**Seven-axis articulated robot arm, 20 kg, with floor stand**

**Who and why**
- Overhaul workshops of public transport operators, who buy by tender.
- They scan and handle parts inside housings and between fixtures, where a fitter now works bent over.
- Ratings are checked at acceptance, so each must hold as stated.

**Performance**
- Payload 20 kg, centred up to 50 mm in front of the tool face.
- Reach, shoulder to tool face: at least 1,050 mm.
- Travel: roll joints ±150°, pitch joints ±90°.
- Speed: first two axes 115°/s, next two 150°/s, last three 180°/s.
- Repeatability ±0.2 mm.
- Without a tool, the wrist enters 400 mm deep through an opening 250 × 160 mm.

**Size and mass**
- Stand within 1.6 m square.
- At most 200 kg with stand and sensor tool.

**Must fit**
- Tool face: ISO 9409-1-63-4-M6.
- Foot: four M12 bolts on a 240 mm square, as on benches already owned.
- Separate controller (not in scope): seven amplifiers, 200 V three-phase, 2.2 kVA; 24 V; two-channel stop.
- At the tool face: twelve wires (24 V, 2 A) and air at 6 bar.
- First tool: a flange-mounted distance sensor, 76 mm across, 150 mm long, with its own cable. It needs a housing against knocks.

**Use**
- Indoors, with dust and oil mist.
- Every joint holds its load when power fails.
- Joint positions are known at power-up, without a homing run.
- Fitters will step on the stand. Sites can set M12 floor anchors.
- Buyers' own fitters replace drives and cables on site.

**Volume and maker**
- 400 a year.
- The maker machines, welds and assembles. It can call on foundries, forges, moulders, extruders, sheet-metal and gear shops, platers, printers, and suppliers of drives and electronics.

# The design

**What 20 kg asks of each joint**

I choose 542 mm from shoulder to elbow, 396 mm to the wrist and 232 mm to the tool face: 1,170 mm of reach. With the arm level, the payload gives the shoulder 196 N × 1.22 m = 239 N m. I estimate the moving links at 48 kg, centred 0.55 m out, which adds 259 N m. J2 must therefore hold 498 N m. J3 and J4 see 196 × 0.678 = 133 N m plus about 65 N m of forearm: 198 N m. J5 and J6 see about 63 N m.

That calls for three sizes of drive. They are rated 520, 220 and 87 N m, with peaks of 1,140, 455 and 200 N m. J1 shares J2's size, J3 shares J4's, and the last three joints share the smallest.

**Passing a 160 mm opening**

A motor beside its reducer, joined by a belt, makes a short joint. At the wrist pitch, though, a 110 mm gear and a 78 mm motor side by side take 188 mm across the arm before any wall. Set along the arm, the motor would stand where the next roll joint's screws and cables pass. So gear, motor, brake and encoder stand in line round one hollow shaft. The wrist is then 213 mm wide over its two covers and 134 mm the other way, over its small zero lugs.

Cables outside the arm lose for the same reason. The opening leaves 13 mm a side, while a 90° bend at 65 mm radius needs 102 mm of slack. The harness runs through the shafts, and neighbouring axes cross without offsets, so it can follow them.

**One actuator in three sizes**

A planetary gear with only one arcminute of play moves the tool face 0.34 mm (1,170 × 0.00029), from one joint of seven. I take strain wave units with a built-in cross roller bearing, sizes 45, 32 and 25, at 160, 120 and 100:1. The flexspline is fixed and the circular spline drives, so the motor turns one more time per turn than the ratio. J2's motor gives 520 / 161 = 3.2 N m lasting and 7.1 N m peak, before gear losses. At 130°/s it runs at 3,490 rpm.

The rear ball bearing locates the shaft both ways. The front one floats on a wave washer, so heat can't load the pair. Frames are turned aluminium, and shafts are 42CrMo4, ground for bearings and seals. A plastic liner turns with the output and keeps the cables off the fast shaft. Its bore is 34, 25 or 19 mm.

Spring-applied brakes of 10, 5 and 2 N m hold 1,610, 605 and 202 N m at the outputs, without counting friction. Each encoder reads its angle at once. Four AA cells, wired for 3 V, keep the turn count while power is off.

**Links that hold a motor and hide a harness**

Links 1, 3 and 5 each stand on a roll joint and hold a pitch motor. Links 2, 4 and 6 hang on a pitch joint and hold a roll motor. Each needs a closed way that turns a corner from bore to bore. Milling can't reach it, and a die-casting's steel cores can't be drawn from it. So the links are sand-cast in A356 round one core, heat-treated, and milled at joints and rim.

A pilot and a dowel place each joint. Thirteen output screws lie inside links 1, 3 and 5. They are driven through 8 mm holes in the barrels, which start on 10 mm spot faces and are plugged afterwards.

The six covers are moulded ABS, 2.5 mm thick. Feet 1 mm high stop each cover, so its 1.5 mm foam gasket is squeezed by a third and the screws don't crush it.

**Half a turn each way without breaking wires**

Robot cable bears a lasting 360° of twist per metre, so ±180° needs 0.5 m of free cable. Clamps therefore stand well away from the roll joints. I estimate 509 mm free at J1, hence 180 / 0.509 = 354°/m.

Link 6 is only 168 mm long from wrist axis to roll joint. There the tool cable and air tube lie in a flat spiral of 2.25 turns, which J7 winds like a clock spring. A slip ring would also have to pass air.

Each axis has unbroken motor and encoder cables from the rear plate to its actuator. Connectors in every link would ease replacement, but would fill the room that the free lengths need.

**Base and stand**

The base is cast iron, sand-cast round one core: stiff, and heavy where weight helps. Its rear box gives the harness room to loop, and a 216 × 193 mm opening lets a hand in.

A flat slab that resists tipping as well as the stand would be 1.03 m square. At 10 mm thick it weighs 83 kg, against some 62 kg for a cross of upright ribs, treads included. It also bends four times as easily as two ribs do at their slots (1,030 × 10³ / 12 = 86,000 mm⁴ against 2 × 7.94 × 64³ / 12 = 347,000 mm⁴). So four laser-cut ribs, 7.94 mm thick and 128 mm deep, cross in half laps under a 14 mm top that is machined after welding. Stainless treads with raised grains cover the legs, since people will step there.

With 20 kg on the arm, the loose stand resists 193 × 9.81 × 0.567 = 1,070 N m of tipping. Held level, the arm asks 498 N m. A hard start from upright asks far more. J2's 1,140 N m drives about 50 kg m² at 23 rad/s², and the 1,170 N reaction acts 0.6 m up: some 1,840 N m. Each sole therefore has two holes for M12 anchors. An empty arm is no safer: J2's 1,140 N m alone exceeds the 173 × 9.81 × 0.567 = 962 N m that then resists it.

**Sensor tool**

A turned aluminium adapter fits the tool face and carries the sensor. A printed resin shell, 3 mm thick, covers it; its leaning screw flutes would be undercuts in a straight mould. The sensor's cable is strapped outside, which leaves the inner wires and air free for other tools.

**Building and mending it**

Actuators are built on the bench and packed with grease before the output flange closes them. The arm then grows joint by joint from the base. The harness is threaded from the rear plate, longest cable first, and clamped at length marks with the arm upright. Each cover goes on once the harness in its link is clamped. A two-pin gauge across the lugs sets zero.

A new cable must be threaded from the base. A new drive means drawing back the harness that runs through it and taking off the arm beyond it.

**Check against the brief**

*Payload:* to be tested. By estimate the worst pose stays within the ratings, with 498 of 520 N m at J2 and 198 of 220 at J4. Four percent at J2 is thin and rests on the estimated 48 kg, so the links' mass and centre must be worked out from the model, and motor heat is to be tested. The cross roller bearings' tilting loads are to be confirmed too.

*Reach:* met, 1,170 mm for 1,050 asked. *Travel:* met; roll joints ±170° or more for ±150°, pitch joints ±110° or more for ±90°. The limits are the controller's. Should it lose count, the arm could swing out at a fitter, so before release J1, J2 and J3 must get mechanical stops just outside the travel that the brief asks. That need is missed: the model has no such stops. Their lugs and buffers, and the room for them, must be worked out for 20 kg at full speed and peak torque; they will take most of the spare travel there. Between stops at 150° each way J1 would still sweep 300°, so the manual must also call for a fence beyond the arm's reach, whose gate works the two-channel stop. With the sensor tool on, the slack of its outside cable at the ends of travel is to be tested.

*Speed:* set at 130, 170 and 200°/s, to be tested under load. J1 and J2 together at rated torque and full speed would need 2 × 520 × 2.27 = 2,360 W, more than the supply gives, so the controller must be set to slow the arm whenever its motors would draw more than 2.2 kVA. Even the 115°/s asked takes 2 × 520 × 2.01 = 2,090 W before losses, so together the two may fall short of it. That stays open: the draw with losses must be worked out, and the buyer asked for a larger supply if it is too high.

*Repeatability:* to be tested. The encoders sit on the motors and don't see the gears wind up.

*Opening:* met, 213 × 134 mm in 250 × 160 for more than 400 mm back from the tool face. *Stand:* met, 1.44 m across in 1.6. *Mass:* met, 173 kg reckoned of 200.

*Controller:* 200 V motors and 24 V brakes suit it; its power is enough only with the limit above. *Tool face:* met, four M6 on a 63 mm circle with an 80 mm spigot. *Foot:* met, four holes for M12 bolts on a 240 mm square. *Air:* met, a 4 mm tube for 6 bar. *Wires:* twelve reach the tool face; their section and voltage drop at 2 A are still to be worked out. *Sensor housing:* fits; knocks to be tested. *Holding without power:* met by the brake figures above, against 498, 198 and 63 N m. *Position at power-up:* known while the cells last; how long they do has to be reckoned from the encoders' standby current.

*Dust and oil mist, and a fitter's weight on the treads:* to be tested. *Replacement on site:* possible, but slow; to be tested with fitters. *400 a year:* not shown; bench hours and suppliers' capacity for 2,800 actuators need working out.

*Known weak spots:* the twist margin at the ends of J1, J4 and J5 is only 1 to 2% by estimate, so cable life must be proved. Work under power needs the floor anchors, whatever the load.

design.py (build123d, millimetres) builds the pieces and their assembly, and ends with product, the parts list, where each made piece names the folder of its shop programs. Its other words: bodies: what moves as one, the first standing still; joins: how the copies of a body hold; joints: a tree, each at 0 in the pose drawn; couples: gears, screws, belts and cables; cables: drawn only; order: each copy with the way it comes from, and how far; show: about six seconds of the product at work; yearly: how many are made in a year; spec: the ratings, loads, sizes and flows of such a product; drives: what moves each axis; tools: tool points with their payload; unit: two parts of one bought reducer or screw; tolerances: datums, sizes and fits that matter, by piece. Part 1 of 4:

FILE: design.py
"""Seven-axis industrial arm for 20 kg, on a cross-shaped stand, with a round-nosed tool."""

import math
from functools import cache
from types import SimpleNamespace as Sizes

from build123d import *


# ---------------------------------------------------------------- the chain
SHOULDER, UPPER_ARM, FOREARM = 458, 542, 396  # foot to J2, J2 to J4, J4 to J6
POSE = {1: -30.5, 2: 9.6, 3: 2.5, 4: -94.5, 5: 79, 6: -20, 7: 30}  # from upright
TRAVEL = {1: 180, 2: 110, 3: 170, 4: 130, 5: 180, 6: 110, 7: 180}  # each way from upright
SPEED = {1: 130, 2: 130, 3: 170, 4: 170, 5: 200, 6: 200, 7: 200}
PAYLOAD = 20
JOINT_GAP = 1  # between two links that turn on each other
LEAD_IN = 0.5
EDGE_BREAK = 0.4  # on the cut edges that a hand meets
GEAR_FIT, FIT, SEAT_FIT = 0.02, 0.04, 0.1  # come off a spigot: in the gear's ground bores, in a turned H7 bore, and in a casting's milled one
BEARING_PRESS, SEAL_PRESS = 0.008, 0.2  # on the shaft's ground seats (the middle of k5), and on a seal's rubber case

# Metric screws: pitch, tap drill, clearance hole, head diameter
METRIC = {2.5: (0.45, 2.05, 2.9, 4.5), 3: (0.5, 2.5, 3.4, 5.5), 4: (0.7, 3.3, 4.5, 7), 5: (0.8, 4.2, 5.5, 8.5), 6: (1, 5, 6.6, 10), 8: (1.25, 6.8, 9, 13), 12: (1.75, 10.2, 14, 18)}
WASHERS, LOCK_NUT = {5: (5.3, 10, 1), 6: (6.4, 12, 1.6), 8: (8.4, 16, 1.6), 12: (13, 24, 2.5)}, 4
NYLON_NUTS = {4: (7, 3.2, 5), 5: (8, 4.7, 6.2)}  # across the flats, hexagon, overall

# ---------------------------------------------------------------- actuators
# z runs toward the load, from the face by which the frame bears on its link.
GEAR_SCREWS = (15, 75, 105, 165, 195, 255, 285, 345)
UNIT_SCREWS, CAP_SCREWS = (45, 135, 225, 315), (45, 135, 215, 315)  # brake and cap go on one way only
WAVE_SCREWS = (0, 90, 180, 270)
POWER_WAY, SIGNAL_WAY, EARTH_WAY = 60, -60, 120  # where the two plugs and the earth screw sit on the cap
BOARD_WAY, PHASE_WAY, COIL_WAY = -160, -35, -48  # where the leads of encoder, stator and brake begin, a quarter turn or more before their plugs
MIDDLE_WALL, WINDING_GAP = 3, 2.5  # the motor's side of the wall; air all round the end turns
BEARING_WIDTH, SEAL_WIDTH = 7, 4
RETAINER = Sizes(thick=1.9, lap=1.25, proud=0.2, wall=1.75, edge=3.25, screws=range(30, 360, 60), length=8)  # clamps the rear bearing's outer ring, which stands proud of the wall
BEARING_BACK = MIDDLE_WALL - RETAINER.proud
SHAFT_STEP, SHOULDER_HIGH, TRACK_RELIEF = 5, 1, 0.1  # rear seat to front seat; the rear bearing's shoulder; the front bearing passes clear over the seal's track
SEAL_LEAD, NOSE_DROP = 3, 1.7  # the seals' lead-ins, under 30 degrees (ISO 6194-1)
PRELOAD = Sizes(strip=0.5, fitted=1.2, free=3)  # wave washer under the floating front bearing, 40 to 85 N; it carries none of the gear's thrust
AIR_GAP, BRAKE_FLANGE, CAP_LENGTH, CAP_FLOOR, CAP_WALL = 0.4, 4, 19, 3.5, 6.5
KEY = Sizes(width=5, seat=4.98, high=3, sunk=1.8)  # DIN 6885-3 section, in a P9 seat; it clocks rotor, brake hub and code disc
NUT = Sizes(thick=4, wide=7, face=4, pitch=1, relief=2, relief_deep=0.8, pin=3, pins=(0, 90, 180, 270))  # ring nut for a pin spanner; it clamps code disc, brake hub, rotor and rear bearing to the shaft's shoulder
LINING = Sizes(thick=3, behind=3, gap=0.2)  # the brake's disc: how far behind the brake's front, and its gap a side when released
HUB = Sizes(neck=2.5, root=4.6, tip=6.5, teeth=12, tooth=4, play=0.03, float=2)  # the brake's hub, above the shaft; the disc floats on its splines
LABYRINTH = Sizes(gap=0.4, end=1, wall=2, lap=2, code_hub=4)  # a collar of the brake's core runs under a skirt of the hub, and the code disc's hub in its mouth; nothing touches
GUARD = Sizes(gap=1.2, wall=1.2, high=13.7, window=4.8, register=0.5, ear=2, ear_wide=7, screw_out=5.5, turn=-75, draft=3)  # a cup over the code disc; the leads lie in the channel round it
LEAD_PLUG = Sizes(thick=6.2, wide=14, high=9, out=2.5)  # on the inner side of the motor's socket
LEADS = Sizes(out=5, phases=10.5, coil=2.2, coil_level=7.2, coil_out=7.4, encoder=1, encoder_level=11)  # in the channel: how far beyond the code disc, and how high over the brake
PLUG = Sizes(long=20, wide=14, high=11, spigot=10, ear=3, screws=(7.2, 3.9), way_out=(2.5, 6.5))  # angled servo plugs, which pass the liners one after another
FRAME_DOWEL = Sizes(at=180, length=16)  # clocks the frame in its link
DOWEL = Sizes(d=5, seat=4.98, length=20, proud=6, clear=5.2, position=0.04)  # pressed through the loose output flange; it fits the link closely, and finds its hole in the circular spline with room
SPIGOT, SHROUD_FLOOR, GROMMET = 5, 5, 10
LINER = Sizes(relief=0.2, guide=0.3, tight=0.04, barb=0.3, barb_length=1.9, catch=2.9)  # radial; the cap guides its free end clear of the fast shaft
BOARD = Sizes(inner=20.5, outer=38.5, span=75, thick=1.6, stand=2.5, screw_r=31, screw_at=62, plug_r=33.5, header_r=34.5, disc_r=29.5, disc_gap=3.1, disc=1.5)


def actuator(**given):
    """One size of actuator, with the levels that follow from its parts."""
    a = Sizes(**given)
    a.journal = a.shaft + SHAFT_STEP
    a.rear_shoulder = BEARING_BACK + BEARING_WIDTH
    a.land_front = a.front_seat - PRELOAD.fitted
    a.shoulder = a.front_seat + a.front_width
    a.retainer_circle = a.bearing + a.retainer_screw + 2 * RETAINER.wall
    a.hub_end = a.shoulder + LEAD_IN
    a.ring_face = a.flange + a.ring
    a.wave_back = a.spline_face - 4 - a.web
    a.output = a.spline_face + a.plate
    a.stack_mid = MIDDLE_WALL - WINDING_GAP - a.winding - a.stack / 2
    a.brake_front = a.stack_mid - a.stack / 2 - a.winding - WINDING_GAP
    a.brake_back = a.brake_front - a.brake
    a.frame_back = a.brake_back + BRAKE_FLANGE
    a.back = a.brake_back - CAP_LENGTH
    a.rotor_back = a.brake_front + 1
    a.code_face = a.brake_back - BOARD.stand - BOARD.thick - BOARD.disc_gap
    a.code_back = a.code_face - BOARD.disc
    a.shaft_back = a.code_back - NUT.thick - LEAD_IN
    a.core_back = a.brake_back - 1.5
    a.key_mid = a.brake_back - 5.5 + a.key / 2
    a.chamber = a.housing / 2 - CAP_WALL
    a.cap_circle = a.housing - CAP_WALL
    a.lead_r = BOARD.plug_r + a.board_shift
    a.disc_r = BOARD.disc_r + a.board_shift
    a.foot_recess = a.output - a.band - JOINT_GAP
    a.washer = WASHERS[a.output_screw]
    a.grip = a.output_length - a.plate - a.wall - a.washer[2]
    return a


# rated: the lasting torque that both the motor's heat and the gear's limit for average load allow; peak: the gear's limit for starts and stops
# lead: the motor's cable, four cores (0.75, 0.5 or 0.3 mm2 in ETFE, core across) and the brake's pair round a filler, in a sleeve
# nut_nm: the ring nut's tightening torque, which grips the hubs with about three times the motor's peak torque; window: degrees of the disc guard that the board passes under
LARGE = actuator(size=45, ratio=160, rated=520, peak=1140, brake_nm=10, amps=12, grams=(570, 1820, 2900, 840, 1630, 720, 2700),
                 gear=190, gear_circle=175, gear_screw=8, gear_length=60, unit_length=45, flange=14, flex_flange=5, ring=33, flex=115, wave=16, web=10,
                 spline=156, spline_face=66, output_circle=140, output_screw=8, output_at=(0, 30, 60, 120, 150, 180, 210, 240, 300, 330), dowel_at=225, plate=9, pilot=110, wall=16, output_length=40,
                 shaft=50, shaft_bore=40, bearing=65, front_bearing=72, front_width=9, bearing_names=("6810", "6811"), front_seat=30, seal=58, oil_seal=(63, 5), key=45,
                 collar=80, collar_thick=10, wave_circle=68, wave_screw=5, wave_length=12,
                 housing=160, stator=146, stator_bore=104, stack=16, winding=7, brake=26, board_shift=30, liner=38, liner_bore=34,
                 band=65, mount=16, seam=8, lead=6.5, core=1.7, bend=26, retainer_screw=3, waves=4, nut_nm=60, window=70)
MEDIUM = actuator(size=32, ratio=120, rated=220, peak=455, brake_nm=5, amps=7, grams=(265, 875, 1180, 290, 650, 380, 1150),
                  gear=142, gear_circle=132, gear_screw=5, gear_length=50, unit_length=35, flange=12, flex_flange=4, ring=25, flex=82, wave=12, web=8,
                  spline=113, spline_face=51, output_circle=100, output_screw=6, output_at=(15, 45, 135, 165, 195, 225, 315, 345), dowel_at=90, plate=8, pilot=76, wall=13.5, output_length=35,
                  shaft=40, shaft_bore=31, bearing=52, front_bearing=58, front_width=7, bearing_names=("6808", "6809"), front_seat=22, seal=47, oil_seal=(52, 4), key=40,
                  collar=64, collar_thick=8, wave_circle=55, wave_screw=4, wave_length=10,
                  housing=118, stator=104, stator_bore=76, stack=15, winding=5, brake=22, board_shift=12, liner=29, liner_bore=25,
                  band=50, mount=14, seam=7, lead=6, core=1.5, bend=22, retainer_screw=3, waves=4, nut_nm=35, window=124)
SMALL = actuator(size=25, ratio=100, rated=87, peak=200, brake_nm=2, amps=3.5, grams=(120, 450, 550, 135, 300, 190, 550),
                 gear=110, gear_circle=102, gear_screw=4, gear_length=40, unit_length=30, flange=10, flex_flange=3, ring=21, flex=64, wave=9, web=6,
                 spline=87, spline_face=42, output_circle=76, output_screw=5, output_at=(15, 45, 135, 165, 195, 225, 315, 345), dowel_at=90, plate=7, pilot=60, wall=9, output_length=25,
                 shaft=30, shaft_bore=23, bearing=42, front_bearing=47, front_width=7, bearing_names=("6806", "6807"), front_seat=17.5, seal=37, oil_seal=(42, 4), key=36,
                 collar=50, collar_thick=6, wave_circle=43.5, wave_screw=3, wave_length=8,
                 housing=92, stator=78, stator_bore=56, stack=12, winding=4, brake=18, board_shift=0, liner=22, liner_bore=19,
                 band=41, mount=12, seam=7, lead=5.5, core=1.3, bend=14, retainer_screw=2.5, waves=3, nut_nm=20, window=154)
ACTUATORS = {45: LARGE, 32: MEDIUM, 25: SMALL}
DRIVE = {1: LARGE, 2: LARGE, 3: MEDIUM, 4: MEDIUM, 5: SMALL, 6: SMALL, 7: SMALL}
TUBE = {45: 98, 32: 77, 25: 58.5}  # radius of the arm at a roll joint
TOOL_FLANGE = Sizes(thick=22, circle=63, screw=6, spigot=80, recess=40, register=6, pin=6, deep=12, holes=(0, 90, 180, 270), pin_at=45, turn=30)  # bolt circle, pin hole, spigot and recess of ISO 9409-1-63-4-M6
USER_SOCKET = Sizes(sunk=10, body=18, long=24, flange=39, thick=1.5, screws=34, thread=5.2)  # on the floor of the recess, below a tool's spigot

# ---------------------------------------------------------------- links and covers
# A link's origin is its pitch joint; x runs to its roll joint and z to its cover.
# Links 1, 3 and 5 stand on a roll output and hold a motor; links 2, 4 and 6 hang on a pitch output.
COLUMN_TOP = 176
# scoop: where the tube begins at the arm's middle and at its crown; cone: x, radius and rise of the neck's sections
# brow, lip: radius of the scoop's edge, on the tube alone or all round
# fairing: radius by which the tube flows into the barrel; bridge: from and to of the web across the rim that closes the neck against twisting
LINKS = {
    1: Sizes(barrel=101, rim=95, end=SHOULDER - COLUMN_TOP - LARGE.band - JOINT_GAP, margin=2, scoop=(113, 156), lip=6, harness=155, passage=36, bridge=(92, 128), wall=7),
    2: Sizes(barrel=106, rim=92, end=282, margin=0.5, scoop=(138, 186), brow=3, harness=165),
    3: Sizes(barrel=77, rim=67, end=UPPER_ARM - 282 - MEDIUM.band - JOINT_GAP, margin=1, shoulder=186, cone=[(186, 77, 0), (176, 76.5, 0), (164, 71, 0), (146, 57, 4), (126, 41, 13), (104, 31, 27), (80, 24, 38)], keel=40, knee=48, harness=158, passage=26, bridge=(64, 145), wall=11),
    4: Sizes(barrel=77.5, rim=66, end=222, margin=4, scoop=(108, 138), lip=4, step=34, harness=130, bridge=(59, 110), fairing=130),
    5: Sizes(barrel=62, rim=54, end=FOREARM - 222 - SMALL.band - JOINT_GAP, margin=1, shoulder=113, cone=[(114, 37, 1), (106, 32, 2), (96, 28, 6), (80, 23, 15), (62, 20, 28)], keel=26, knee=27, harness=99, passage=20, bridge=(54, 80), wall=7),
    6: Sizes(barrel=65, rim=67, end=168, margin=4, scoop=(75, 77), brow=6, step=46, harness=92),
}
WALL, LIP, LIP_DEEP, STOCK, DRAFT = 7, 14, 12, 2.5, 1.5  # of the castings
BRIDGE, BRIDGE_CORNER, RAMP = 8, 10, 40  # and how far the ring for a pitch actuator runs out into the floor of the neck
# Bosses with a reamed hole: place, and the way they face. With the arm upright two of them stand in line across each joint, and a gauge with two pins sets its zero.
MARK = Sizes(high=3.3, pin=4, deep=4)
MARKS = {1: [((206, -104, 0), (0, -1, 0)), ((0, -101, 22), (0, -1, 0))], 2: [((0, -106, 8), (0, -1, 0)), ((268, 77, 0), (0, 1, 0))],
         3: [((-77, 0, 17), (-1, 0, 0)), ((0, -77, 17), (0, -1, 0)), ((198, -77, 0), (0, -1, 0))], 4: [((208, 0, -58.5), (0, 0, -1)), ((0, -77.5, 4), (0, -1, 0))],
         5: [((123, 58.5, 0), (0, 1, 0)), ((123, 0, -58.5), (0, 0, -1)), ((0, -62, 17), (0, -1, 0))],
         6: [((0, 62, 57), (0, 1, 0)), ((-65, 0, 22), (-1, 0, 0)), ((0, -65, 8), (0, -1, 0)), ((150, 0, 58.5), (0, 0, 1))]}

# Cast pads on the flanks: x, y, z, then length, width and height. The lug under link 1's boss, the pads for the index marks, and the seam along the hand.
PADS = {1: [(205, -98, 0, 18, 18, 6)], 4: [(205, 56.5, -15, 9, 18, 0.8)], 5: [(123, 54.6, -21, 9, 18, 0.8)],
        6: [(0, 65, 31, 10, 16, 0.8), (156, 57, -13, 9, 16, 0.8), (130, 58.5, 0, 66, 1, 0.5), (130, -58.5, 0, 66, 1, 0.5)]}


def round_end(radius, *angles):
    return [(-radius * math.cos(math.radians(a)), radius * math.sin(math.radians(a))) for a in angles]


# plan and top: radius, half width, length, corner and waist at the rim and at the crown; swell: where the flank turns in
COVERS = {
    1: Sizes(plan=(99, 88, 207, 16, 60), top=(50, 44, 150, 20, 60), high=52, swell=(0.55, 0.5), recess=13, screws=round_end(92, 0, 50, 100) + [(105, 81), (197, 76), (200, 0)]),
    2: Sizes(plan=(104, 75, 238, 16, 36), top=(56, 46, 190, 22, 60), high=50, swell=(0.55, 0.45), recess=13, screws=round_end(97, 0, 46, 104) + [(102, 68), (228, 64), (231, 0)]),
    3: Sizes(plan=(76, 74, 205, 14, 200), top=(24, 23, 134, 14, 200), high=54, swell=(0.5, 0.5), recess=12, screws=round_end(69, 0, 61) + [(44, 67), (122, 67), (195, 64), (198, 0)]),
    4: Sizes(plan=(68, 47, 166, 16, 30), top=(30, 24, 122, 14, 60), high=52, swell=(0.55, 0.7), recess=12, screws=round_end(61.5, 0, 50, 100) + [(85, 40), (156, 36)]),
    5: Sizes(plan=(61, 56, 130, 16, 60), top=(20, 19, 92, 14, 60), high=43, swell=(0.3, 0.55), recess=10, screws=round_end(54.5, 0, 90) + [(66, 49.5), (120, 45)]),
    6: Sizes(plan=(58, 46, 124, 16, 24), top=(24, 22, 80, 14, 60), high=47, swell=(0.58, 0.8), recess=13, screws=round_end(51, 0, 48, 100) + [(58, 39), (114, 35)]),
}
COVER_WALL, COVER_PAD, COVER_SCREW = 2.5, 3, 4
BOSS_FILLET, PAD_FILLET = 1.5, 1.25  # inside, where a screw's boss meets the dome, and round the floor of its recess
# Closed-cell foam, squeezed by a third: feet on the covers, and washers under the connector plate, set the gap and take the screws' force.
GASKET, GASKET_GAP, GASKET_BAND, COVER_FOOT, FOOT_PLAY = 1.5, 1, 4, 7.4, 0.2
GATE_RELIEF = Sizes(wide=8, deep=0.6)  # the gaskets stand back from a cover's edge where its gate leaves a stub
COVER_HOLE = 4.8  # ISO 273 coarse, for the scatter of a moulding
BRACKET = Sizes(thick=3.04, bend=3.04, width=27, corner=4, edge=4.5, screw=5)
CLAMP = Sizes(x=19, y=36, above=7, below=8, ears=45)
# The clamps stand so far apart that the free harness across each joint takes its whole travel at less than 360 degrees a metre.
CROSSBAR_CORNER = 10  # link 2's bracket spans the round end of the rim, with its clamp on the shoulder's axis
STIRRUP = Sizes(drop=36, half=36, shift=5)  # link 3's bracket hangs its clamp deep in the neck, clear of the bridge
TONGUE = Sizes(half=28, end=82, screws=(72, 18), relief=13)  # link 4's bracket reaches from the bridge, past two of the output's screws, to the elbow's axis
FORK = Sizes(x=68, level=84, half=28, screw_x=81, foot=12, corner=2)  # link 5's bracket stands on the rim and holds its clamp level, under the cover's crown
# Each cable's lane and layer in the bundle, by its kind and the axis that it serves. Those that leave first lie outside
LANES = {("tool", 8): (-0.5, 2.1), ("air", 8): (-0.5, -2.1), ("motor", 6): (-5.4, -2.9), ("motor", 7): (-5.4, 2.9), ("encoder", 6): (3.5, -1.9), ("encoder", 7): (3.5, 1.9),
         ("motor", 4): (8.3, 3), ("motor", 5): (8.3, -3), ("encoder", 4): (2.5, 5.4), ("encoder", 5): (-1.4, 5.8),
         ("motor", 2): (-11.6, -3.3), ("motor", 3): (-11.6, 3.3), ("encoder", 2): (13.1, -1.9), ("encoder", 3): (13.1, 1.9)}
HARNESS = Sizes(layer=2.9, gap=0.2, encoder=3.5, tool=4, level=58, flexed=3.5)  # flexed: the least bend, in diameters, where a joint moves a cable
# Slack, which the bundle draws on as it twists: a bow on the base's floor, and how far the arches in links 3 to 5 swell up, out at the crest and back at the roll axis
BOW = Sizes(start=-135, end=-80, low=20)
SWELL = {3: (2, 12, 0), 4: (5, 14, 13), 5: (0, 6, 0)}
# Behind the flange's actuator the tool cable and the air tube lie side by side in a flat spiral, which the flange roll winds and unwinds like a clock spring.
# Radius and x of its outer and inner end; start: its angle from the clamp; the lead-out turns on into the liner
SPIRAL = Sizes(outer=34, inner=20, turns=2.25, outer_x=92.5, inner_x=88.5, start=65, lead_out=270, lead_long=50, step=30)
SPIRAL_HUB = Sizes(x=142, long=10, squeeze=0.4)  # grips both lines in the liner, which turns with the flange
CLAMP_LUGS = Sizes(face=-152, y=37.5, thick=18, wide=18, top=68, spot=36)  # cast on the base's floor, for the bracket of its harness clamp
# Between that clamp and the connector plate each cable rises in a loop, so that the plate draws off 200 mm with everything plugged in
LOOP = Sizes(low=54, pitch=7.5, fall=-188, dip=40, dip_from=-158, dip_to=-112, crests={"motor": (178, 166, 170, 188, 204, 176, 182), "encoder": (186, 180, 176, 180, 180, 198, 180), "tool": 194, "air": 214})
ACCESS = Sizes(d=8, spot=10, boss=17, plug=8, squeeze=0.4)  # spot-faced and plugged holes in the barrels, for a straight driver to the inner screws of links 1, 3 and 5

# ---------------------------------------------------------------- base
FOOT = Sizes(side=270, thick=14, corner=14, bolts=240, pad_x=81, pad_y=119, pad=(28, 30, 22), dowel_r=125, dowel=8, seat=12, spot=27, mark=(107.7, 0, 160))
# One round pin and one diamond pin, which is relieved along the line between them. Their shanks are pressed home just under the stand's face, where the foot traps them
LOCATOR = Sizes(shank=10, seat=9.98, long=8, sunk=0.2, head=7.97, high=8, land=1.8, knock_out=5)
BOX = Sizes(back=-258, front=-141, nose=-117, ledge=-102, half=122, neck=86, top=229, wall=8, frame=18, edge=9, ledge_edge=5)
PLATE = Sizes(thick=3.04, bend=3.04, flange=24, low=2, screws=[(y, z) for y in (-102, 0, 102) for z in (10, 219)])
HOOD = 84  # high, to the conduit's M25 fitting
# Two coding pins stand in each receptacle, and meet the face of the other's hood before any contact touches, either way round
CODING = Sizes(pin=4, high=9, play=0.4, motor=((13, 27), (13, -27)), encoder=((13, 27), (-13, 27)))
RECEPTACLES, RECEPTACLE_SCREWS, RECEPTACLE_WINDOW = ((76, 72), (6, 72)), (32, 83), (35, 60)  # size 10B rectangular plugs
ROUND_PLUG, AIR_INLET, BATTERY, BATTERY_LEAD, EARTH = (84, 156), (82, 196), (-56, 152), (-56, 192), (-70, 50)  # across and up on the plate
BATTERY_BOX = Sizes(wide=72, high=100, deep=36, wall=2, rim=11, screws=83, foot=6.4, holder=(64, 60, 17), pitch=15.4, holder_at=-8, holder_screws=68)
TERMINALS = {5: Sizes(ring=9, thick=0.8, reach=16, barrel=4), 3: Sizes(ring=6, thick=0.8, reach=12, barrel=3)}  # of the earth wires
FUSE = Sizes(d=6, length=24, at=(-222, 30, 150))  # in the battery's plus lead
BATTERY_RETURN = Sizes(beside=2.5, x=-216, pin=7)  # the minus lead: in the grommet, past the fuse, and off the receptacle's middle
PANEL_PLAY = 0.4  # in the holes for round fittings
LAMP = Sizes(at=(-176, -49), plate=(48, 52), screws=(36, 40), thick=1.9, hole=22, window=33)  # a servo-on lamp
LABELS = {"Rating plate": ((-233, 22), (34, 88)), "Serial plate": ((-175, 4), (48, 48))}
LABEL_THICK = 0.76
PATCH = Sizes(wide=38, end=-24, down=16, thick=0.4)  # tape over the rear edge of the box

# ---------------------------------------------------------------- stand and tool
STAND = Sizes(half=145, reach=720, high=142, sheet=1.52, top=14, top_plate=15.88, rib=7.94, rib_reach=670, screws=((204, 107), (163, 13), (540, 13)), webs=48, play=0.25)  # ribs, their play to each side of a leg, and two webs under each tread
SOLE = Sizes(long=110, thick=9.53, pad=3, inset=2, anchors=(585, 100))  # ties the two ribs of a leg, on a rubber pad, with two holes for M12 floor anchors
TREAD = Sizes(pitch=16, length=10, width=2, high=0.8, edge=9)
TOOL = Sizes(radius=58.5, length=175, nose=50, wall=3, foot=3, circle=106, skirt=63, skirt_from=12, plate=5, flute=20, flute_slope=18, window=16, boss=22, sensor_foot=4)
TOOL_SCREWS = range(30, 360, 60)
STRAPS, STRAP_WIDTH, TOOL_CABLE = {3: (90, -81.5, 66), 5: (80, 51.5, 85)}, 24, 12  # where the tool's cable is strapped to these links
# Beside the shoulder its sleeve ends, and the bare lead runs through a plug and a metal coupler. Diameter, finish and lower end of each length
SLEEVE_END = (-87, 52, 705)
COUPLERS = ((5, "black rubber", (-93, 69, 658)), (12, "black plastic", (-96, 79, 627)), (5, "black rubber", (-99, 88, 591)), (10, "black plastic", (-101, 95, 560)), (15, "nickel", (-102, 104, 513)))


# ================================================================ shapes that several pieces use
def on_circle(diameter, angles, z=0):
    return [Vector(diameter / 2 * math.cos(math.radians(a)), diameter / 2 * math.sin(math.radians(a)), z) for a in angles]


def chamfered(points):
    """A profile of (r, z) in which a third number is a chamfer on that corner."""
    out = []
    for before, (r, z, *edge), after in zip(points[-1:] + points[:-1], points, points[1:] + points[:1]):
        here = Vector(r, z)
        cut = [here + (Vector(*other[:2]) - here).normalized() * edge[0] for other in (before, after)] if edge else [here]
        out += [(round(p.X, 4), round(p.Y, 4)) for p in cut]
    return out


def outline(points, plane=Plane.XY):
    """A face through points in which a third number is that corner's radius."""
    face = Face(Wire.make_polygon([p[:2] for p in points]))
    for x, y, *radius in points:
        if radius:
            face = face.fillet_2d(radius[0], [face.vertices().sort_by_distance((x, y, 0))[0]])
    return plane * face


def spun(points, axis=Axis.Z):
    """A solid of revolution about Z or X through (radius, place along the axis, corner radius)."""
    return Solid.revolve(outline(points, Plane.XZ if axis == Axis.Z else Plane((0, 0, 0), (0, 0, -1), (0, -1, 0))), 360, axis)


def pin(diameter, z0, z1, at=(0, 0)):
    return Solid.make_cylinder(diameter / 2, z1 - z0, Plane((*at, z0)))


def block(x0, x1, y0, y1, z0, z1):
    return Solid.make_box(x1 - x0, y1 - y0, z1 - z0, Plane((x0, y0, z0)))


def oblong(x, y, radius, at=(0, 0), z=0):
    return outline([(at[0] + i * x / 2, at[1] + j * y / 2, radius) for i, j in ((-1, -1), (1, -1), (1, 1), (-1, 1))], Plane.XY.offset(z))


def keyhole(radius, half, length, corner, waist, inset=0, z=0):
    """A cover's outline: a round end about the joint, a waist, two sides and a slightly crowned square end."""
    radius, half, length, corner, waist, crown = radius - inset, half - inset, length - inset, max(corner - inset, 4), waist + inset, 1500
    turn = math.asin((half + waist) / (radius + waist))
    ray, out = Vector(math.cos(turn), math.sin(turn)), Vector(0, 1)
    hollow = ray * (radius + waist)
    away = Vector(math.sqrt((crown - corner) ** 2 - (half - corner) ** 2), half - corner).normalized()
    centre = Vector(length - crown, 0) + away * (crown - corner)
    side = [ray * radius, hollow - (ray + out).normalized() * waist, hollow - out * waist, centre + out * corner, centre + (out + away).normalized() * corner, centre + away * corner]
    a, b = ([Vector(p.X, way * p.Y, z) for p in side] for way in (1, -1))
    arc, line = Edge.make_three_point_arc, Edge.make_line
    return Face(Wire([arc(a[0], (-radius, 0, z), b[0]), arc(*b[:3]), line(b[2], b[3]), arc(*b[3:]), arc(b[5], (length, 0, z), a[5]), arc(*a[:2:-1]), line(a[3], a[2]), arc(*a[2::-1])]))


def through(faces, ruled=True):
    return Solid.make_loft([f.outer_wire() for f in faces], ruled)


def blended(first, second, radius):
    """Two solids as one, with the crease between them rounded."""
    both, skins = first.fuse(second).solid(), (first.shell(), second.shell())
    return both.fillet(radius, [e for e in both.edges() if all(skin.distance_to(e @ t) < 0.001 for skin in skins for t in (0.3, 0.7))])


def holes(kind, places, way, d, depth, blind=False):
    """Holes of one kind: "drill", "ream", "gauge" (countersunk, and reamed down to the drill's point), "tap" (d is the thread) or "sink" (flat-bottomed)."""
    return [Sizes(kind=kind, at=Vector(p), way=Vector(way), d=d, depth=depth, blind=blind) for p in places]


def run_out(kind, d):
    """How much deeper than its thread or ream a blind hole is drilled."""
    return {"tap": 2 + d / 4, "ream": 1, "drill": 0, "gauge": 0}[kind]


def bored(hole_list):
    """What the holes take away; a blind one ends in the drill's point."""
    solids = []
    for h in hole_list:
        mouth = [(h.d / 2 + EDGE_BREAK + 0.5, -0.5), (h.d / 2, EDGE_BREAK)] if h.kind == "gauge" else [(h.d / 2, -0.5)]
        profile = [(0, -0.5), *mouth, (h.d / 2, h.depth)]
        if h.blind:
            core, more = METRIC[h.d][1] if h.kind == "tap" else h.d - 0.2 * (h.kind == "ream"), run_out(h.kind, h.d)
            profile += [(core / 2, h.depth), (core / 2, h.depth + more)] * bool(more) + [(0, h.depth + more + 0.3 * core)]
        else:
            profile += [(0, h.depth)]
        solids.append(Plane(h.at, z_dir=h.way) * spun(profile))
    return solids


def square_edges(body, at, way):
    """Where the milled face nearest this point meets the skin about square, clockwise as the cutter sees it."""
    face = body.faces().filter_by(Plane(at, z_dir=way)).sort_by_distance(at)[0]
    skin = ShapeList(f for f in body.faces() if f != face)
    rim = [(e, skin.sort_by_distance(e @ 0.5)[0].normal_at(e @ 0.5)) for e in face.outer_wire().order_edges()]
    return [e.reversed() for e, outward in rim[::-1] if outward.get_angle(Vector(way)) > 70]


def edge_break(edge, way, beyond=0.3):
    """What the chamfer mill takes off one of those edges."""
    up, corners = Vector(way), ((-EDGE_BREAK - beyond, beyond), (beyond, beyond), (beyond, -EDGE_BREAK - beyond))
    return Solid.sweep(Face(Wire.make_polygon([edge @ 0 + up.cross(edge % 0) * u + up * v for u, v in corners])), edge)


UP, DOWN, OUT, BACK = (0, 0, 1), (0, 0, -1), (1, 0, 0), (-1, 0, 0)


def turned(profile, hole_list=()):
    """A piece turned to a profile and then drilled."""
    with BuildPart() as piece:
        with BuildSketch(Plane.XZ):
            Polygon(*chamfered(profile), align=None)
        revolve(axis=Axis.Z)
        if hole_list:
            add(bored(hole_list), mode=Mode.SUBTRACT)
    return piece.part


# ================================================================ links
def pitch_drive(n):
    return DRIVE[n + n % 2]


def roll_drive(n):
    return DRIVE[n + 1 - n % 2]


def cover_screws(n):
    return [(x, y * side) for x, y in COVERS[n].screws for side in ((1, -1) if y > 1 else (1,))]


def bracket_screws(n):
    radius, half = (size - BRACKET.edge - BRACKET.screw for size in COVERS[n].plan[:2])
    x, y = {2: (0, radius), 4: TONGUE.screws, 5: (FORK.screw_x, half)}.get(n, (LINKS[n].harness, half))
    return [(x, y), (x, -y)]


def bracket_place(n):
    """The bracket's coordinates in its link: the origin lies under the clamp's seat, and z runs along the harness."""
    if n == 5:
        return Location(Plane((FORK.x, 0, FORK.level), UP, OUT))
    k = LINKS[n]
    return Pos(k.harness + STIRRUP.shift, 0, k.rim - STIRRUP.drop) if n == 3 else Pos(0 if n in (2, 4) else k.harness, 0, k.rim)


def seam(n):
    """The z of the barrel's face that meets the other link of the pitch joint."""
    return pitch_drive(n).seam if n % 2 else JOINT_GAP - pitch_drive(n).seam


def output_seat(n):
    """Where the output flange bears: an x in links 1, 3 and 5, a z in the others."""
    a = DRIVE[n]
    return LINKS[n].end - a.foot_recess if n % 2 else a.output - a.mount


def scoop(n, wall=0):
    """What is taken off the tube so that the other link can swing past. It falls away from the parting line."""
    (flat, crown), tube, level = LINKS[n].scoop, TUBE[roll_drive(n).size], seam(n) + 2 + wall
    slope = (crown - flat) / (level + tube)
    flat += wall * math.hypot(1, slope)
    rows = [(0, 0), (25, 1.2), (45, 9), (60, 22), (74, 44)] if n == 6 else [(0, 0), (120, 3.2)]
    rows = [(-y, back) for y, back in rows[:0:-1]] + rows
    radius = (24 if n == 1 else 8 if n == 6 else 14) + wall
    levels = [(y, flat + back, level + 0.026 * abs(y)) for y, back in rows]
    return through([outline([(-150, z), (x, z, radius), (x + slope * 160, z - 160), (-150, z - 160)], Plane.XZ.offset(-y)) for y, x, z in levels], ruled=n != 6)


def neck(n, wall=0):
    """The block of links 3 and 5, full under the cover and chamfered toward the arm's middle."""
    k, (radius, half, length, corner, waist) = LINKS[n], COVERS[n].plan
    reach, full = (output_seat(n) - roll_drive(n).wall - STOCK if wall else k.end + STOCK), half + k.margin - wall
    keel, knee, top = seam(n) + 2 + wall, k.knee + wall / 3, k.rim - LIP_DEEP if wall else k.rim + 8
    half_section = [(0, keel), (k.keel - wall / 3, keel + 1, 12), (full, knee, 10), (full, max(top, knee + 8))]
    return Solid.extrude(outline(half_section + [(-y, *rest) for y, *rest in half_section[:0:-1]], Plane.YZ), (reach, 0, 0))


@cache
def link_outside(n):
    """The casting's skin, with stock on the faces that are milled."""
    k, plan, tube_r = LINKS[n], COVERS[n].plan, TUBE[roll_drive(n).size]
    radius, half, length, corner, _ = plan
    face, top, far = seam(n), k.rim + 8, k.end + 8
    with BuildPart() as link:
        if n in (3, 5):
            foot = spun([(0, far), (tube_r, far), (tube_r, k.shoulder, 4), (0, k.shoulder - 3)] if n == 5 else [(0, far), (tube_r, far), (tube_r, k.shoulder), (0, k.shoulder)], Axis.X)
            cone = Solid.make_loft([Wire.make_circle(r - 0.3, Plane((x + 0.5, 0, z), UP, OUT)) for x, r, z in k.cone])
            add(foot.fuse(cone).fuse(neck(n) & Solid.extrude(keyhole(radius, half, length, corner, 200, -k.margin - 0.4), (0, 0, top + 1))))
        else:
            tube = spun([(0, -60), (tube_r, -60), (tube_r, far + 40), (0, far + 40)], Axis.X)
            plinth = Solid.extrude(oblong(length + k.margin + 30, 2 * (half + k.margin), corner + k.margin, ((length + k.margin - 30) / 2, 0), 1), (0, 0, top + 20))
            body = blended(tube, plinth, 10).cut(block(-100, 0, -200, 200, -200, 200)).solid()
            if n == 2:
                body = body.fuse(Solid.extrude(keyhole(k.barrel, half - 2, 150, corner, 40, z=face + 1), (0, 0, top + 20)))
            else:
                body = blended(body, spun([(0, -130), (k.barrel, -130), (k.barrel, 140), (0, 140)]).rotate(Axis.Z, 180), 9)
            add(body.cut(scoop(n)))
            if hasattr(k, "lip"):
                skins = scoop(n).shell(), body.shell()
                fillet([e for e in link.edges() if all(skin.distance_to(e @ t) < 0.001 for skin in skins for t in (0.3, 0.7))], k.lip)
            if hasattr(k, "fairing"):
                add(through([keyhole(k.barrel - 0.6, wide, 150, corner, k.fairing, z=z) for wide, z in ((tube_r - 1.5, face + 1), (tube_r - 12, k.step - 5))]).cut(scoop(n)))
        add(pin(2 * k.barrel - 0.6 * (n not in (3, 5)), face - 6, top if n in (3, 5) else face + 8 + getattr(k, "lip", 0)).rotate(Axis.Z, 180))
        if hasattr(k, "step"):
            add(pin(2 * k.barrel + 8, k.step - 4, 200).cut(through([keyhole(*plan, -i, z) for i, z in ((15, k.step - 5), (4.4, k.step + 5), (4.3, 201))])), mode=Mode.SUBTRACT)
            add(block(-150, length + 30, -150, 150, k.rim - 6, 200).cut(through([keyhole(*plan, -i, z) for i, z in ((6, k.rim - 7), (1.2, k.rim + 0.5), (1, 201))])), mode=Mode.SUBTRACT)
        add([Plane(at, z_dir=way) * spun([(0, -4), (8, -4), (6, MARK.high - 0.3, 1.5), (0, MARK.high)]) for at, way in MARKS[n]])
        for x, y, z, long, wide, high in PADS.get(n, ()):
            add(Plane((x, y, z), OUT, (0, y, z * bool(x))) * through([oblong(long + flare, wide + flare, 0.4 + flare / 2, z=high - flare) for flare in (high + 2, 0)]))
        add(block(-200, far, -200, 200, -200, top - 1), mode=Mode.INTERSECT)
        if hasattr(k, "brow"):
            skin = scoop(n).shell()
            fillet([e for e in link.edges() if (e @ 0.5).Z < face - 10 and abs(math.hypot((e @ 0.5).Y, (e @ 0.5).Z) - tube_r) < 0.01 and all(skin.distance_to(e @ t) < 0.001 for t in (0.3, 0.7))], k.brow)
    return link.part.solid()


def rim_opening(n):
    a = pitch_drive(n)
    clear = a.housing + 4 if n % 2 else a.output_circle + a.washer[1] + 3
    radius, *rest = COVERS[n].plan
    return keyhole(max(radius, clear / 2 + LIP), *rest, LIP)


def bridge(n):
    """The web across the rim, with round corners where it meets the lips, and stock on top."""
    k, half = LINKS[n], COVERS[n].plan[1] - LIP + 0.5
    (start, end), low = k.bridge, k.rim - (BRIDGE if n % 2 else LIP_DEEP + 2)
    windows = [Solid.extrude(oblong(60, 2 * half, BRIDGE_CORNER, (x, 0), low - 1), (0, 0, 80)) for x in (start - 30, end + 30)]
    return block(start - BRIDGE_CORNER * (n % 2), end + BRIDGE_CORNER, -half - 20, half + 20, low, k.rim + 1.5).cut(*windows)


@cache
def link_room(n):
    """The cored room: the cable way from bore to bore, and the pockets for gear and motor."""
    k, plan, a, b = LINKS[n], COVERS[n].plan, pitch_drive(n), roll_drive(n)
    face, far, half = seam(n), k.end + 20, plan[1]
    with BuildPart() as room:
        if n % 2:
            ledge, floor = a.mount + a.gear_length - a.ring_face + 1, output_seat(n) - b.wall - STOCK
            if n == 1:
                add(Solid.extrude(oblong(floor, 2 * (half - 8), 12, (floor / 2, 0), face + 4 + WALL), (0, 0, k.rim - LIP_DEEP - face - 4 - WALL)))
            else:
                add(neck(n, k.wall) & block(0, 400, -200, 200, 0, k.rim - LIP_DEEP))
            add(spun([(0, 0), (k.barrel + RAMP, 0), (k.barrel + RAMP, ledge - 14), (k.barrel + 4, ledge, 20), (0, ledge)]), mode=Mode.SUBTRACT)
            add(spun([(0, face - 20), (a.housing / 2 - STOCK, face - 20), (a.housing / 2 - STOCK, ledge), (k.barrel - WALL + 1, ledge, 2), (k.barrel - WALL + 1, k.rim - LIP_DEEP - 3, 2), (0, k.rim - LIP_DEEP - 3)]))
            add(Solid.extrude(rim_opening(n).translate((0, 0, k.rim - LIP_DEEP - 4)), (0, 0, 40)) & block(-200, floor, -200, 200, 0, 200))
            for h in access_holes(n):
                add((Plane((-k.barrel - 1, h.at.Y, h.at.Z), z_dir=OUT) * pin(ACCESS.boss, 0, k.barrel - 20)).cut(pin(a.housing + 7, 0, k.rim)) & block(-200, h.at.X + h.depth, -200, 200, 0, k.rim - LIP_DEEP), mode=Mode.SUBTRACT)
            add(spun([(0, k.harness + 4), (k.passage - 6, k.harness + 4), (k.passage, k.harness + 12), (k.passage, far), (0, far)], Axis.X))
            add(Solid.extrude(oblong(22 + b.bend / 2, 1.5 * k.passage, 6, (k.harness + b.bend / 4 - 1, 0), -7), (0, 0, k.rim - 20)) & block(0, floor, -200, 200, -20, 200))
        else:
            seat, tube_r, cavity = output_seat(n), b.housing / 2 + 2, a.gear / 2 + 2
            heads = a.ring_face + a.gear_screw - a.mount + 3
            collar = k.end - b.gear_length + b.ring_face - 9
            add(spun([(0, 0), (tube_r, 0), (tube_r, collar - 5), (b.housing / 2 - STOCK, collar), (b.housing / 2 - STOCK, far), (0, far)], Axis.X))
            add(Solid.extrude(oblong(plan[2] - 8, 2 * min(half + k.margin - WALL, tube_r - 3), 10, (plan[2] / 2 - 4, 0), 0), (0, 0, k.rim - LIP_DEEP)))
            add([scoop(n, WALL), spun([(0, -100), (cavity + WALL, -100), (cavity + WALL, seat + a.wall + STOCK, 6), (0, seat + a.wall + STOCK)])], mode=Mode.SUBTRACT)
            add(Solid.extrude(rim_opening(n).translate((0, 0, seat + a.wall + STOCK)), (0, 0, 60)))
            add(Solid.extrude(rim_opening(n).translate((0, 0, k.rim - LIP_DEEP - 2)), (0, 0, 20)) & block(cavity + WALL + 1, 400, -200, 200, 0, 200))
            add(spun([(0, face - 20), (cavity, face - 20), (cavity, heads, 2), (a.spline / 2 + 4, heads + 2, 2), (a.spline / 2 + 4, seat - STOCK), (a.pilot / 2 - STOCK, seat - STOCK), (a.pilot / 2 - STOCK, k.rim), (0, k.rim)]))
        if hasattr(k, "bridge"):
            add(bridge(n), mode=Mode.SUBTRACT)
    return room.part.solid()


def link_seats(n):
    """The milled round seats: (diameter, from, to) along z at the pitch joint, and along x at the roll joint."""
    k, a, b = LINKS[n], pitch_drive(n), roll_drive(n)
    seat = output_seat(n)
    if n % 2:
        return ([(a.gear + 2, seam(n), a.mount), (a.housing, a.mount, a.mount + a.gear_length - a.ring_face + 3)],
                [(b.spline + 3, k.end, seat), (b.pilot, seat, seat - SPIGOT - 1)])
    head = a.output_circle + a.washer[1] + 1
    return ([(a.spline + 3, seat - STOCK - 1, seat), (a.pilot, seat, seat + a.wall), (head, seat + a.wall + STOCK + 1, seat + a.wall)],
            [(b.housing, k.end, k.end - b.gear_length + b.ring_face - 15)])


def head_slot(n):
    """Inside links 1, 3 and 5 a cutter comes down through the rim and faces the seat of the foot's screws: x, half length, lowest z, cutter."""
    b, cutter = roll_drive(n), 15.875 if n == 1 else 11.112
    widest, head = math.radians(max(t for t in b.output_at if t < 90)), b.washer[1] / 2 + 0.5
    return output_seat(n) - b.wall, round(b.output_circle / 2 * math.sin(widest) + head), math.floor(b.output_circle / 2 * math.cos(widest) - head), cutter


def about_x(diameter, angles, x):
    return [Vector(x, p.Y, p.X) for p in on_circle(diameter, angles)]


def inner_screws(n):
    """The angles of the foot's screws whose heads lie inside the link."""
    return [t for t in DRIVE[n].output_at if n % 2 and not 90 < t < 270]


def access_holes(n):
    """Each starts on the floor of its spot face, and ends in the bore for the actuator."""
    behind = lambda radius, p, d: -math.sqrt(radius ** 2 - (abs(p.Y) + d / 2) ** 2)
    places = [p + Vector(math.ceil(10 * behind(LINKS[n].barrel, p, ACCESS.spot)) / 10 + 0.2, 0, 0) for p in about_x(roll_drive(n).output_circle, inner_screws(n), 0)]
    return [h for p in places for h in holes("sink", [p], OUT, ACCESS.d, math.ceil(behind(pitch_drive(n).housing / 2, p, ACCESS.d) - p.X))]


def access_spots(n):
    top = -LINKS[n].barrel - 1
    return [spot for h in access_holes(n) for spot in holes("sink", [(top, h.at.Y, h.at.Z)], OUT, ACCESS.spot, h.at.X - top)]


def make_access_plug():
    r = (ACCESS.d + ACCESS.squeeze) / 2
    return turned([(0, 0), (r, 0, 0.3), (r, ACCESS.plug, 0.8), (0, ACCESS.plug)])

def mark_holes(n):
    return [h for at, way in MARKS[n] for h in holes("gauge", [Vector(at) + Vector(way) * MARK.high], -Vector(way), MARK.pin, MARK.deep, True)]


def link_holes(n):
    k, a, b = LINKS[n], pitch_drive(n), roll_drive(n)
    seat, found = output_seat(n), holes("tap", [(x, y, k.rim) for x, y in cover_screws(n) + bracket_screws(n)], DOWN, COVER_SCREW, 7, True)
    if n % 2:
        outer = [t for t in b.output_at if t not in inner_screws(n)]
        found += holes("tap", on_circle(a.gear_circle, GEAR_SCREWS, a.mount), UP, a.gear_screw, a.gear_length - a.ring_face + 1.5)
        found += holes("ream", on_circle(a.gear_circle, [FRAME_DOWEL.at], a.mount), UP, DOWEL.d, a.gear_length - a.ring_face + 1.5)
        found += holes("drill", about_x(b.output_circle, b.output_at, seat), BACK, METRIC[b.output_screw][2], b.wall + 1)
        found += holes("ream", about_x(b.output_circle, [b.dowel_at], seat), BACK, DOWEL.d, DOWEL.proud + 1, True)
        found += holes("sink", about_x(b.output_circle, outer, k.harness - 35), OUT, b.washer[1] + 0.5, seat - b.wall - k.harness + 35)
        if n == 1:  # the dowel's knock-out hole
            found += holes("sink", about_x(b.output_circle, [b.dowel_at], k.harness - 35), OUT, 8, seat - DOWEL.proud - 2 - k.harness + 35)
    else:
        found += holes("tap", about_x(b.gear_circle, GEAR_SCREWS, k.end), BACK, b.gear_screw, b.gear_length - b.ring_face + 1.5, True)
        found += holes("ream", about_x(b.gear_circle, [FRAME_DOWEL.at], k.end), BACK, DOWEL.d, DOWEL.proud + 1, True)
        found += holes("drill", on_circle(a.output_circle, a.output_at, seat + a.wall), DOWN, METRIC[a.output_screw][2], a.wall + 1)
        found += holes("ream", on_circle(a.output_circle, [a.dowel_at], seat + a.wall), DOWN, DOWEL.d, a.wall + 1)
    return found


def seat_cutter(d, mouth, floor, axis=Axis.Z, lead_in=False):
    """A bore from its mouth to its floor."""
    way = math.copysign(1, floor - mouth)
    rim = [(d / 2 + LEAD_IN + 1, mouth - way), (d / 2, mouth + way * LEAD_IN)] if lead_in else [(d / 2, mouth - way)]
    return spun([(0, mouth - way), *rim, (d / 2, floor), (0, floor)], axis)


@cache
def faced_link(n):
    """The outside, with rim, end and barrel faced."""
    k = LINKS[n]
    return link_outside(n).cut(block(-200, 400, -200, 200, k.rim, 200), block(k.end, 400, -200, 200, -200, 200), pin(2 * k.barrel + 3, seam(n) - 10, seam(n))).solid()


def link_edges(n):
    """The edges that are broken, by the way that their face looks: rim, barrel and end."""
    return {way: square_edges(faced_link(n), at, way) for at, way in (((0, 0, LINKS[n].rim), UP), ((0, 0, seam(n)), DOWN), ((LINKS[n].end, 0, 0), OUT))}


@cache
def make_link(n):
    k, (pitch_seats, roll_seats) = LINKS[n], link_seats(n)
    with BuildPart() as link:
        add(faced_link(n))
        for way, edges in link_edges(n).items():
            for edge in edges:
                add(edge_break(edge, way), mode=Mode.SUBTRACT)
        add(link_room(n), mode=Mode.SUBTRACT)
        for axis, seats, pilot in ((Axis.Z, pitch_seats, 1), (Axis.X, roll_seats, n % 2)):
            for i, seat in enumerate(seats):
                add(seat_cutter(*seat, axis, i == pilot), mode=Mode.SUBTRACT)
        if n % 2:
            x, half, low, cutter = head_slot(n)
            extrude(oblong(cutter, 2 * half + cutter, cutter / 2 - 0.01, (x - cutter / 2, 0), low), amount=k.rim, mode=Mode.SUBTRACT)
        add(bored(link_holes(n) + access_spots(n) + access_holes(n) + mark_holes(n)), mode=Mode.SUBTRACT)
    return link.part


# ================================================================ covers
@cache
def dome(n, wall=0):
    """A cover's solid body, or with a wall the room inside it."""
    c = COVERS[n]
    run, (up, over) = c.plan[0] - c.top[0], c.swell
    knee, brow = (0.04 * up * c.high, up * c.high), (over * run, c.high - 0.2)
    flank, levels = Edge.make_bezier((0, 0), knee, knee, brow, brow, (run, c.high)), []
    for i in range(13):
        spot, way = flank @ (i / 12), flank % (i / 12)
        sizes = [a + (b - a) * spot.X / run for a, b in zip(c.plan, c.top)]
        levels.append(keyhole(*sizes, wall * way.Y, spot.Y - wall * way.X - (i == 0 and wall > 0)))
    return through(levels, ruled=False)


def recesses(n, wall=0):
    """The screw recesses, open to the side; with a wall, the bosses round them."""
    c, found = COVERS[n], []
    for x, y in cover_screws(n):
        way = math.degrees(math.atan2(y, x)) if x < c.plan[0] / 2 else 0 if y == 0 else math.copysign(45 if x > c.plan[2] - 15 else 90, y)
        width = c.recess + 2 * wall
        slot = Face(Wire([
            Edge.make_three_point_arc((0, width / 2), (-width / 2, 0), (0, -width / 2)), *Wire.make_polygon([(0, -width / 2), (24, -width / 2), (24, width / 2), (0, width / 2)], close=False).edges()]))
        recess = Solid.extrude_taper(slot, (0, 0, c.high + 10), -1)
        if not wall:
            recess = recess.fillet(PAD_FILLET, recess.faces().sort_by()[0].edges().filter_by(lambda e: e.center().X < 20))
        found.append(Pos(x, y, -2 if wall else COVER_PAD) * Rot(0, 0, way) * recess)
    return found


def cover_holes(n):
    return [pin(COVER_HOLE, -GASKET_GAP - 1, COVER_PAD + 1, at) for at in cover_screws(n)]


def feet(places, diameter):
    return [Pos(*at) * spun([(0, -GASKET_GAP), (diameter / 2 - 0.1, -GASKET_GAP), (diameter / 2, 0), (0, 0)]) for at in places]


@cache
def cover_room(n):
    inside, bosses = dome(n, COVER_WALL), recesses(n, COVER_WALL - 0.5)
    room, skins = inside.cut(*bosses).solid(), (inside.shell(), Compound([boss.shell() for boss in bosses]))
    return room.fillet(BOSS_FILLET, [e for e in room.edges() if (e @ 0.5).Z > 0 and all(skin.distance_to(e @ 0.5) < 0.01 for skin in skins)])


@cache
def make_cover(n):
    with BuildPart() as cover:
        add(dome(n))
        add(recesses(n), mode=Mode.SUBTRACT)
        add(cover_room(n), mode=Mode.SUBTRACT)
        add(feet(cover_screws(n), COVER_FOOT))
        add(cover_holes(n), mode=Mode.SUBTRACT)
    return cover.part


def gasket_window(n):
    lobes = [Face(Wire.make_circle(COVER_FOOT / 2 + 3.3, Plane((x, y, 0)))) for x, y in cover_screws(n)]
    return Face(keyhole(*COVERS[n].plan, GASKET_BAND).cut(*lobes).face().outer_wire().offset_2d(-1).offset_2d(1))


def make_cover_gasket(n):
    with BuildPart() as gasket:
        with BuildSketch():
            add(keyhole(*COVERS[n].plan, -0.4))
            add(gasket_window(n), mode=Mode.SUBTRACT)
            with Locations((GATE_RELIEF.deep - COVERS[n].plan[0], 0)):
                RectangleRounded(4, GATE_RELIEF.wide, 0.5, align=(Align.MAX, Align.CENTER), mode=Mode.SUBTRACT)
            with Locations(*cover_screws(n)):
                Circle((COVER_FOOT + FOOT_PLAY) / 2, mode=Mode.SUBTRACT)
        extrude(amount=GASKET)
    return gasket.part


def bracket_threads():
    return holes("tap", [(0, side * CLAMP.ears / 2, BRACKET.thick) for side in (1, -1)], DOWN, 3, BRACKET.thick + 0.5)


def clamp_window():
    return oblong(CLAMP.x + 0.4, CLAMP.y + 0.4, 1.2)


def make_flat_bracket(span, corner=BRACKET.corner):
    with BuildPart() as bracket:
        with BuildSketch():
            RectangleRounded(BRACKET.width, 2 * (span + BRACKET.screw), corner)
            add(clamp_window(), mode=Mode.SUBTRACT)
        extrude(amount=BRACKET.thick)
        with Locations((0, span, BRACKET.thick), (0, -span, BRACKET.thick)):
            Hole(METRIC[COVER_SCREW][2] / 2)
        add(bored(bracket_threads()), mode=Mode.SUBTRACT)
    return bracket.part


def make_stirrup_bracket(span):
    k, t, r, end = STIRRUP, BRACKET.thick, BRACKET.bend, span + BRACKET.screw
    half = [(k.half, 0, r + t), (k.half, k.drop, r), (end, k.drop), (end, k.drop + t), (k.half - t, k.drop + t, r + t), (k.half - t, t, r)]
    with BuildPart() as bracket:
        extrude(outline(half + [(-y, *rest) for y, *rest in half[::-1]], Plane.YZ), amount=BRACKET.width / 2, both=True)
        fillet([e for e in bracket.edges().filter_by(Axis.Z) if abs(e.center().Y) > span], BRACKET.corner)
        extrude(clamp_window(), amount=t, mode=Mode.SUBTRACT)
        with Locations((-k.shift, span, k.drop + t), (-k.shift, -span, k.drop + t)):
            Hole(METRIC[COVER_SCREW][2] / 2)
        add(bored(bracket_threads()), mode=Mode.SUBTRACT)
    return bracket.part


def make_tongue_bracket():
    k, start = TONGUE, -BRACKET.width / 2
    with BuildPart() as bracket:
        with BuildSketch():
            with Locations((start, 0)):
                RectangleRounded(k.end - start, 2 * k.half, BRACKET.corner, align=(Align.MIN, Align.CENTER))
            add(clamp_window(), mode=Mode.SUBTRACT)
            with Locations(*on_circle(MEDIUM.output_circle, (min(MEDIUM.output_at), max(MEDIUM.output_at)))):
                Circle(k.relief / 2, mode=Mode.SUBTRACT)
        extrude(amount=BRACKET.thick)
        with Locations(*[(*at, BRACKET.thick) for at in bracket_screws(4)]):
            Hole(METRIC[COVER_SCREW][2] / 2)
        add(bored(bracket_threads()), mode=Mode.SUBTRACT)
    return bracket.part


def make_fork_bracket(span):
    k, t, r = FORK, BRACKET.thick, BRACKET.bend
    sole, screws = LINKS[5].rim - k.level, k.screw_x - k.x
    section = [(BRACKET.screw, 0), (BRACKET.screw, t), (sole + t, t, r), (sole + t, screws), (sole, screws), (sole, 0, r + t)]
    with BuildPart() as bracket:
        extrude(outline(section, Plane.XZ), amount=k.half, both=True)
        extrude(clamp_window(), amount=t, mode=Mode.SUBTRACT)
        fillet(bracket.edges().filter_by(Axis.Z).group_by(Axis.X)[-1], k.corner)
        with BuildSketch(Plane.YZ.offset(sole)):
            with Locations((0, screws)):
                RectangleRounded(2 * (span + BRACKET.screw), k.foot, k.corner)
            with Locations((span, screws), (-span, screws)):
                Circle(METRIC[COVER_SCREW][2] / 2, mode=Mode.SUBTRACT)
        extrude(amount=t)
        add(bored(bracket_threads()), mode=Mode.SUBTRACT)
    return bracket.part


def make_harness_bracket(n):
    span = bracket_screws(n)[0][1]
    if n == 3:
        return make_stirrup_bracket(span)
    if n == 4:
        return make_tongue_bracket()
    if n == 5:
        return make_fork_bracket(span)
    return make_flat_bracket(span, CROSSBAR_CORNER if n == 2 else BRACKET.corner)


def make_base_harness_bracket():
    return make_flat_bracket(CLAMP_LUGS.y)


# ================================================================ actuators: made pieces
def frame_profile(a):
    """The rear bearing locates the shaft both ways, between the retainer and a land in the middle wall. The land holds the oil seal, and a wave washer on its other face loads the front bearing."""
    c, rear, front, stack_end = LEAD_IN, a.bearing / 2, a.front_bearing / 2, a.stack_mid + a.stack / 2
    pilot, step, lip, (seal, wide) = (a.housing - SEAT_FIT) / 2, a.spline / 2 - 2 - GEAR_FIT / 2, a.journal / 2 + 1, a.oil_seal
    return [(a.chamber, a.frame_back, c), (a.housing / 2 - 0.3, a.frame_back, c), (a.housing / 2 - 0.3, -14), (pilot, -13), (pilot, 0), (a.gear / 2, 0, c), (a.gear / 2, a.flange, c),
            (step, a.flange), (step, a.flange + 1.5, 0.3), (front + 4, a.flange + 1.5), (front + 4, a.hub_end, c), (front, a.hub_end, c), (front, a.land_front),
            (seal / 2, a.land_front, 0.3), (seal / 2, a.land_front - wide), (lip, a.land_front - wide), (lip, a.rear_shoulder, 0.1), (rear, a.rear_shoulder), (rear, MIDDLE_WALL, c),
            (a.stator / 2 - 1, MIDDLE_WALL), (a.stator / 2 - 1, stack_end), (a.stator / 2, stack_end), (a.stator / 2, stack_end - a.stack - 1), (a.chamber, stack_end - a.stack - 2)]


def retainer_screws(a, z):
    return on_circle(a.retainer_circle, RETAINER.screws, z)


def retainer_threads(a):
    return holes("tap", retainer_screws(a, MIDDLE_WALL), UP, a.retainer_screw, RETAINER.length - 1, True)


def frame_holes(a):
    return (holes("drill", on_circle(a.gear_circle, GEAR_SCREWS, a.flange), DOWN, METRIC[a.gear_screw][2], a.flange + 0.5)
            + holes("ream", on_circle(a.gear_circle, [FRAME_DOWEL.at], a.flange), DOWN, DOWEL.seat, a.flange + 0.5)
            + holes("tap", on_circle(a.gear_circle, UNIT_SCREWS, a.flange), DOWN, a.gear_screw, a.flange + 0.5)
            + holes("tap", on_circle(a.cap_circle, CAP_SCREWS, a.frame_back), UP, 3, 8, True)
            + holes("tap", [(-a.housing / 2, 0, a.stack_mid)], OUT, 3, (a.housing - a.stator) / 2 + 0.5))


def make_frame(a):
    return turned(frame_profile(a), frame_holes(a) + retainer_threads(a))


def make_retainer(a):
    with BuildPart() as retainer:
        with BuildSketch():
            Circle(a.retainer_circle / 2 + RETAINER.edge)
            Circle(a.bearing / 2 - RETAINER.lap, mode=Mode.SUBTRACT)
            with Locations(*retainer_screws(a, 0)):
                Circle(METRIC[a.retainer_screw][2] / 2, mode=Mode.SUBTRACT)
        extrude(amount=RETAINER.thick)
    return retainer.part


def shaft_journals(a):
    """Ground in one holding, for the rear bearing, the oil seal, the front bearing, and the wave generator with the nose seal: diameter, from, to."""
    return ((a.shaft + BEARING_PRESS, BEARING_BACK, a.rear_shoulder), (a.journal - TRACK_RELIEF, a.rear_shoulder + SEAL_LEAD, a.front_seat - 0.3),
            (a.journal + BEARING_PRESS, a.front_seat + 0.3, a.shoulder), (a.shaft - GEAR_FIT, a.wave_back, a.spline_face + 2 - SEAL_LEAD))


def thread_relief(a):
    """Diameter, from, to. It lies under the code disc's hub, so the nut never runs out of thread."""
    return a.shaft - 2 * NUT.relief_deep, a.code_back, a.code_back + NUT.relief


def shaft_profile(a, stock=0):
    c, r, collar, end = LEAD_IN, (a.shaft - FIT) / 2, a.wave_back - a.collar_thick, a.spline_face + 2
    (rear, start, step), (track, lead, track_end), (front, seat, _), (nose, _, taper) = [(d / 2 + stock, z0, z1) for d, z0, z1 in shaft_journals(a)]
    groove, groove_back, groove_front = thread_relief(a)
    return [(a.shaft_bore / 2, a.shaft_back, c), (r, a.shaft_back, c), (r, groove_back), (groove / 2, groove_back), (groove / 2, groove_front), (r, groove_front), (r, start - 1), (rear, start), (rear, step),
            (a.shaft / 2 + SHOULDER_HIGH + stock, step), (track, lead), (track, track_end), (front, seat), (front, a.shoulder), (a.journal / 2 + 1.5, a.shoulder, 0.2), (a.journal / 2 + 1.5, collar, c),
            (a.collar / 2, collar, c), (a.collar / 2, a.wave_back, c), (nose, a.wave_back, c - stock), (nose, taper), (nose - NOSE_DROP, end), (a.shaft_bore / 2, end, c)]


def shaft_holes(a):
    return holes("tap", on_circle(a.wave_circle, WAVE_SCREWS, a.wave_back), DOWN, a.wave_screw, a.collar_thick + 0.5)


def key_plane(a):
    return Plane((a.shaft / 2 - KEY.sunk, 0, a.key_mid), UP, OUT)


def make_shaft(a):
    with BuildPart() as shaft:
        add(turned(shaft_profile(a), shaft_holes(a)))
        with BuildSketch(key_plane(a)):
            SlotOverall(a.key, KEY.seat)
        extrude(amount=KEY.high, mode=Mode.SUBTRACT)
    return shaft.part


def nut_profile(a, bore=None):
    """Its face bears on the code disc's hub only."""
    r, bore = a.shaft / 2, (bore or a.shaft) / 2
    return [(r + 0.2, -NUT.thick), (r + NUT.wide, -NUT.thick, 0.3), (r + NUT.wide, -0.4, 0.2), (r + NUT.face + 0.4, -0.4), (r + NUT.face, 0), (r + 0.2, 0), (bore, bore - r - 0.2), (bore, r + 0.2 - bore - NUT.thick)]


def nut_holes(a):
    return holes("drill", on_circle(a.shaft + NUT.wide, NUT.pins, -NUT.thick), UP, NUT.pin, NUT.thick + 0.5)


def make_ring_nut(a):
    return turned(nut_profile(a), nut_holes(a))


def gear_side(a):
    """What output flange and tool flange share: the seal's pocket and the spigot in the circular spline."""
    z, r = a.spline_face, a.flex / 2 + 1 - FIT / 2
    return [(a.liner / 2, z + 3, 0.1), (a.shaft / 2 + 1, z + 3), (a.shaft / 2 + 1, z + 1), (a.seal / 2, z + 1), (a.seal / 2, z + 1 - SEAL_WIDTH, LEAD_IN), (r, z - 3, LEAD_IN), (r, z), (a.spline / 2, z, LEAD_IN)]


def output_flange_profile(a):
    c, r = LEAD_IN, (a.pilot - SEAT_FIT) / 2
    return gear_side(a) + [(a.spline / 2, a.output, c), (r, a.output), (r, a.output + SPIGOT, c), (r - 5, a.output + SPIGOT, c), (r - 5, a.output), (a.liner / 2, a.output, c)]


def output_flange_holes(a):
    return (holes("drill", on_circle(a.output_circle, a.output_at, a.output), DOWN, METRIC[a.output_screw][2], a.plate + 0.5)
            + holes("ream", on_circle(a.output_circle, [a.dowel_at], a.output), DOWN, DOWEL.seat, a.plate + 0.5))
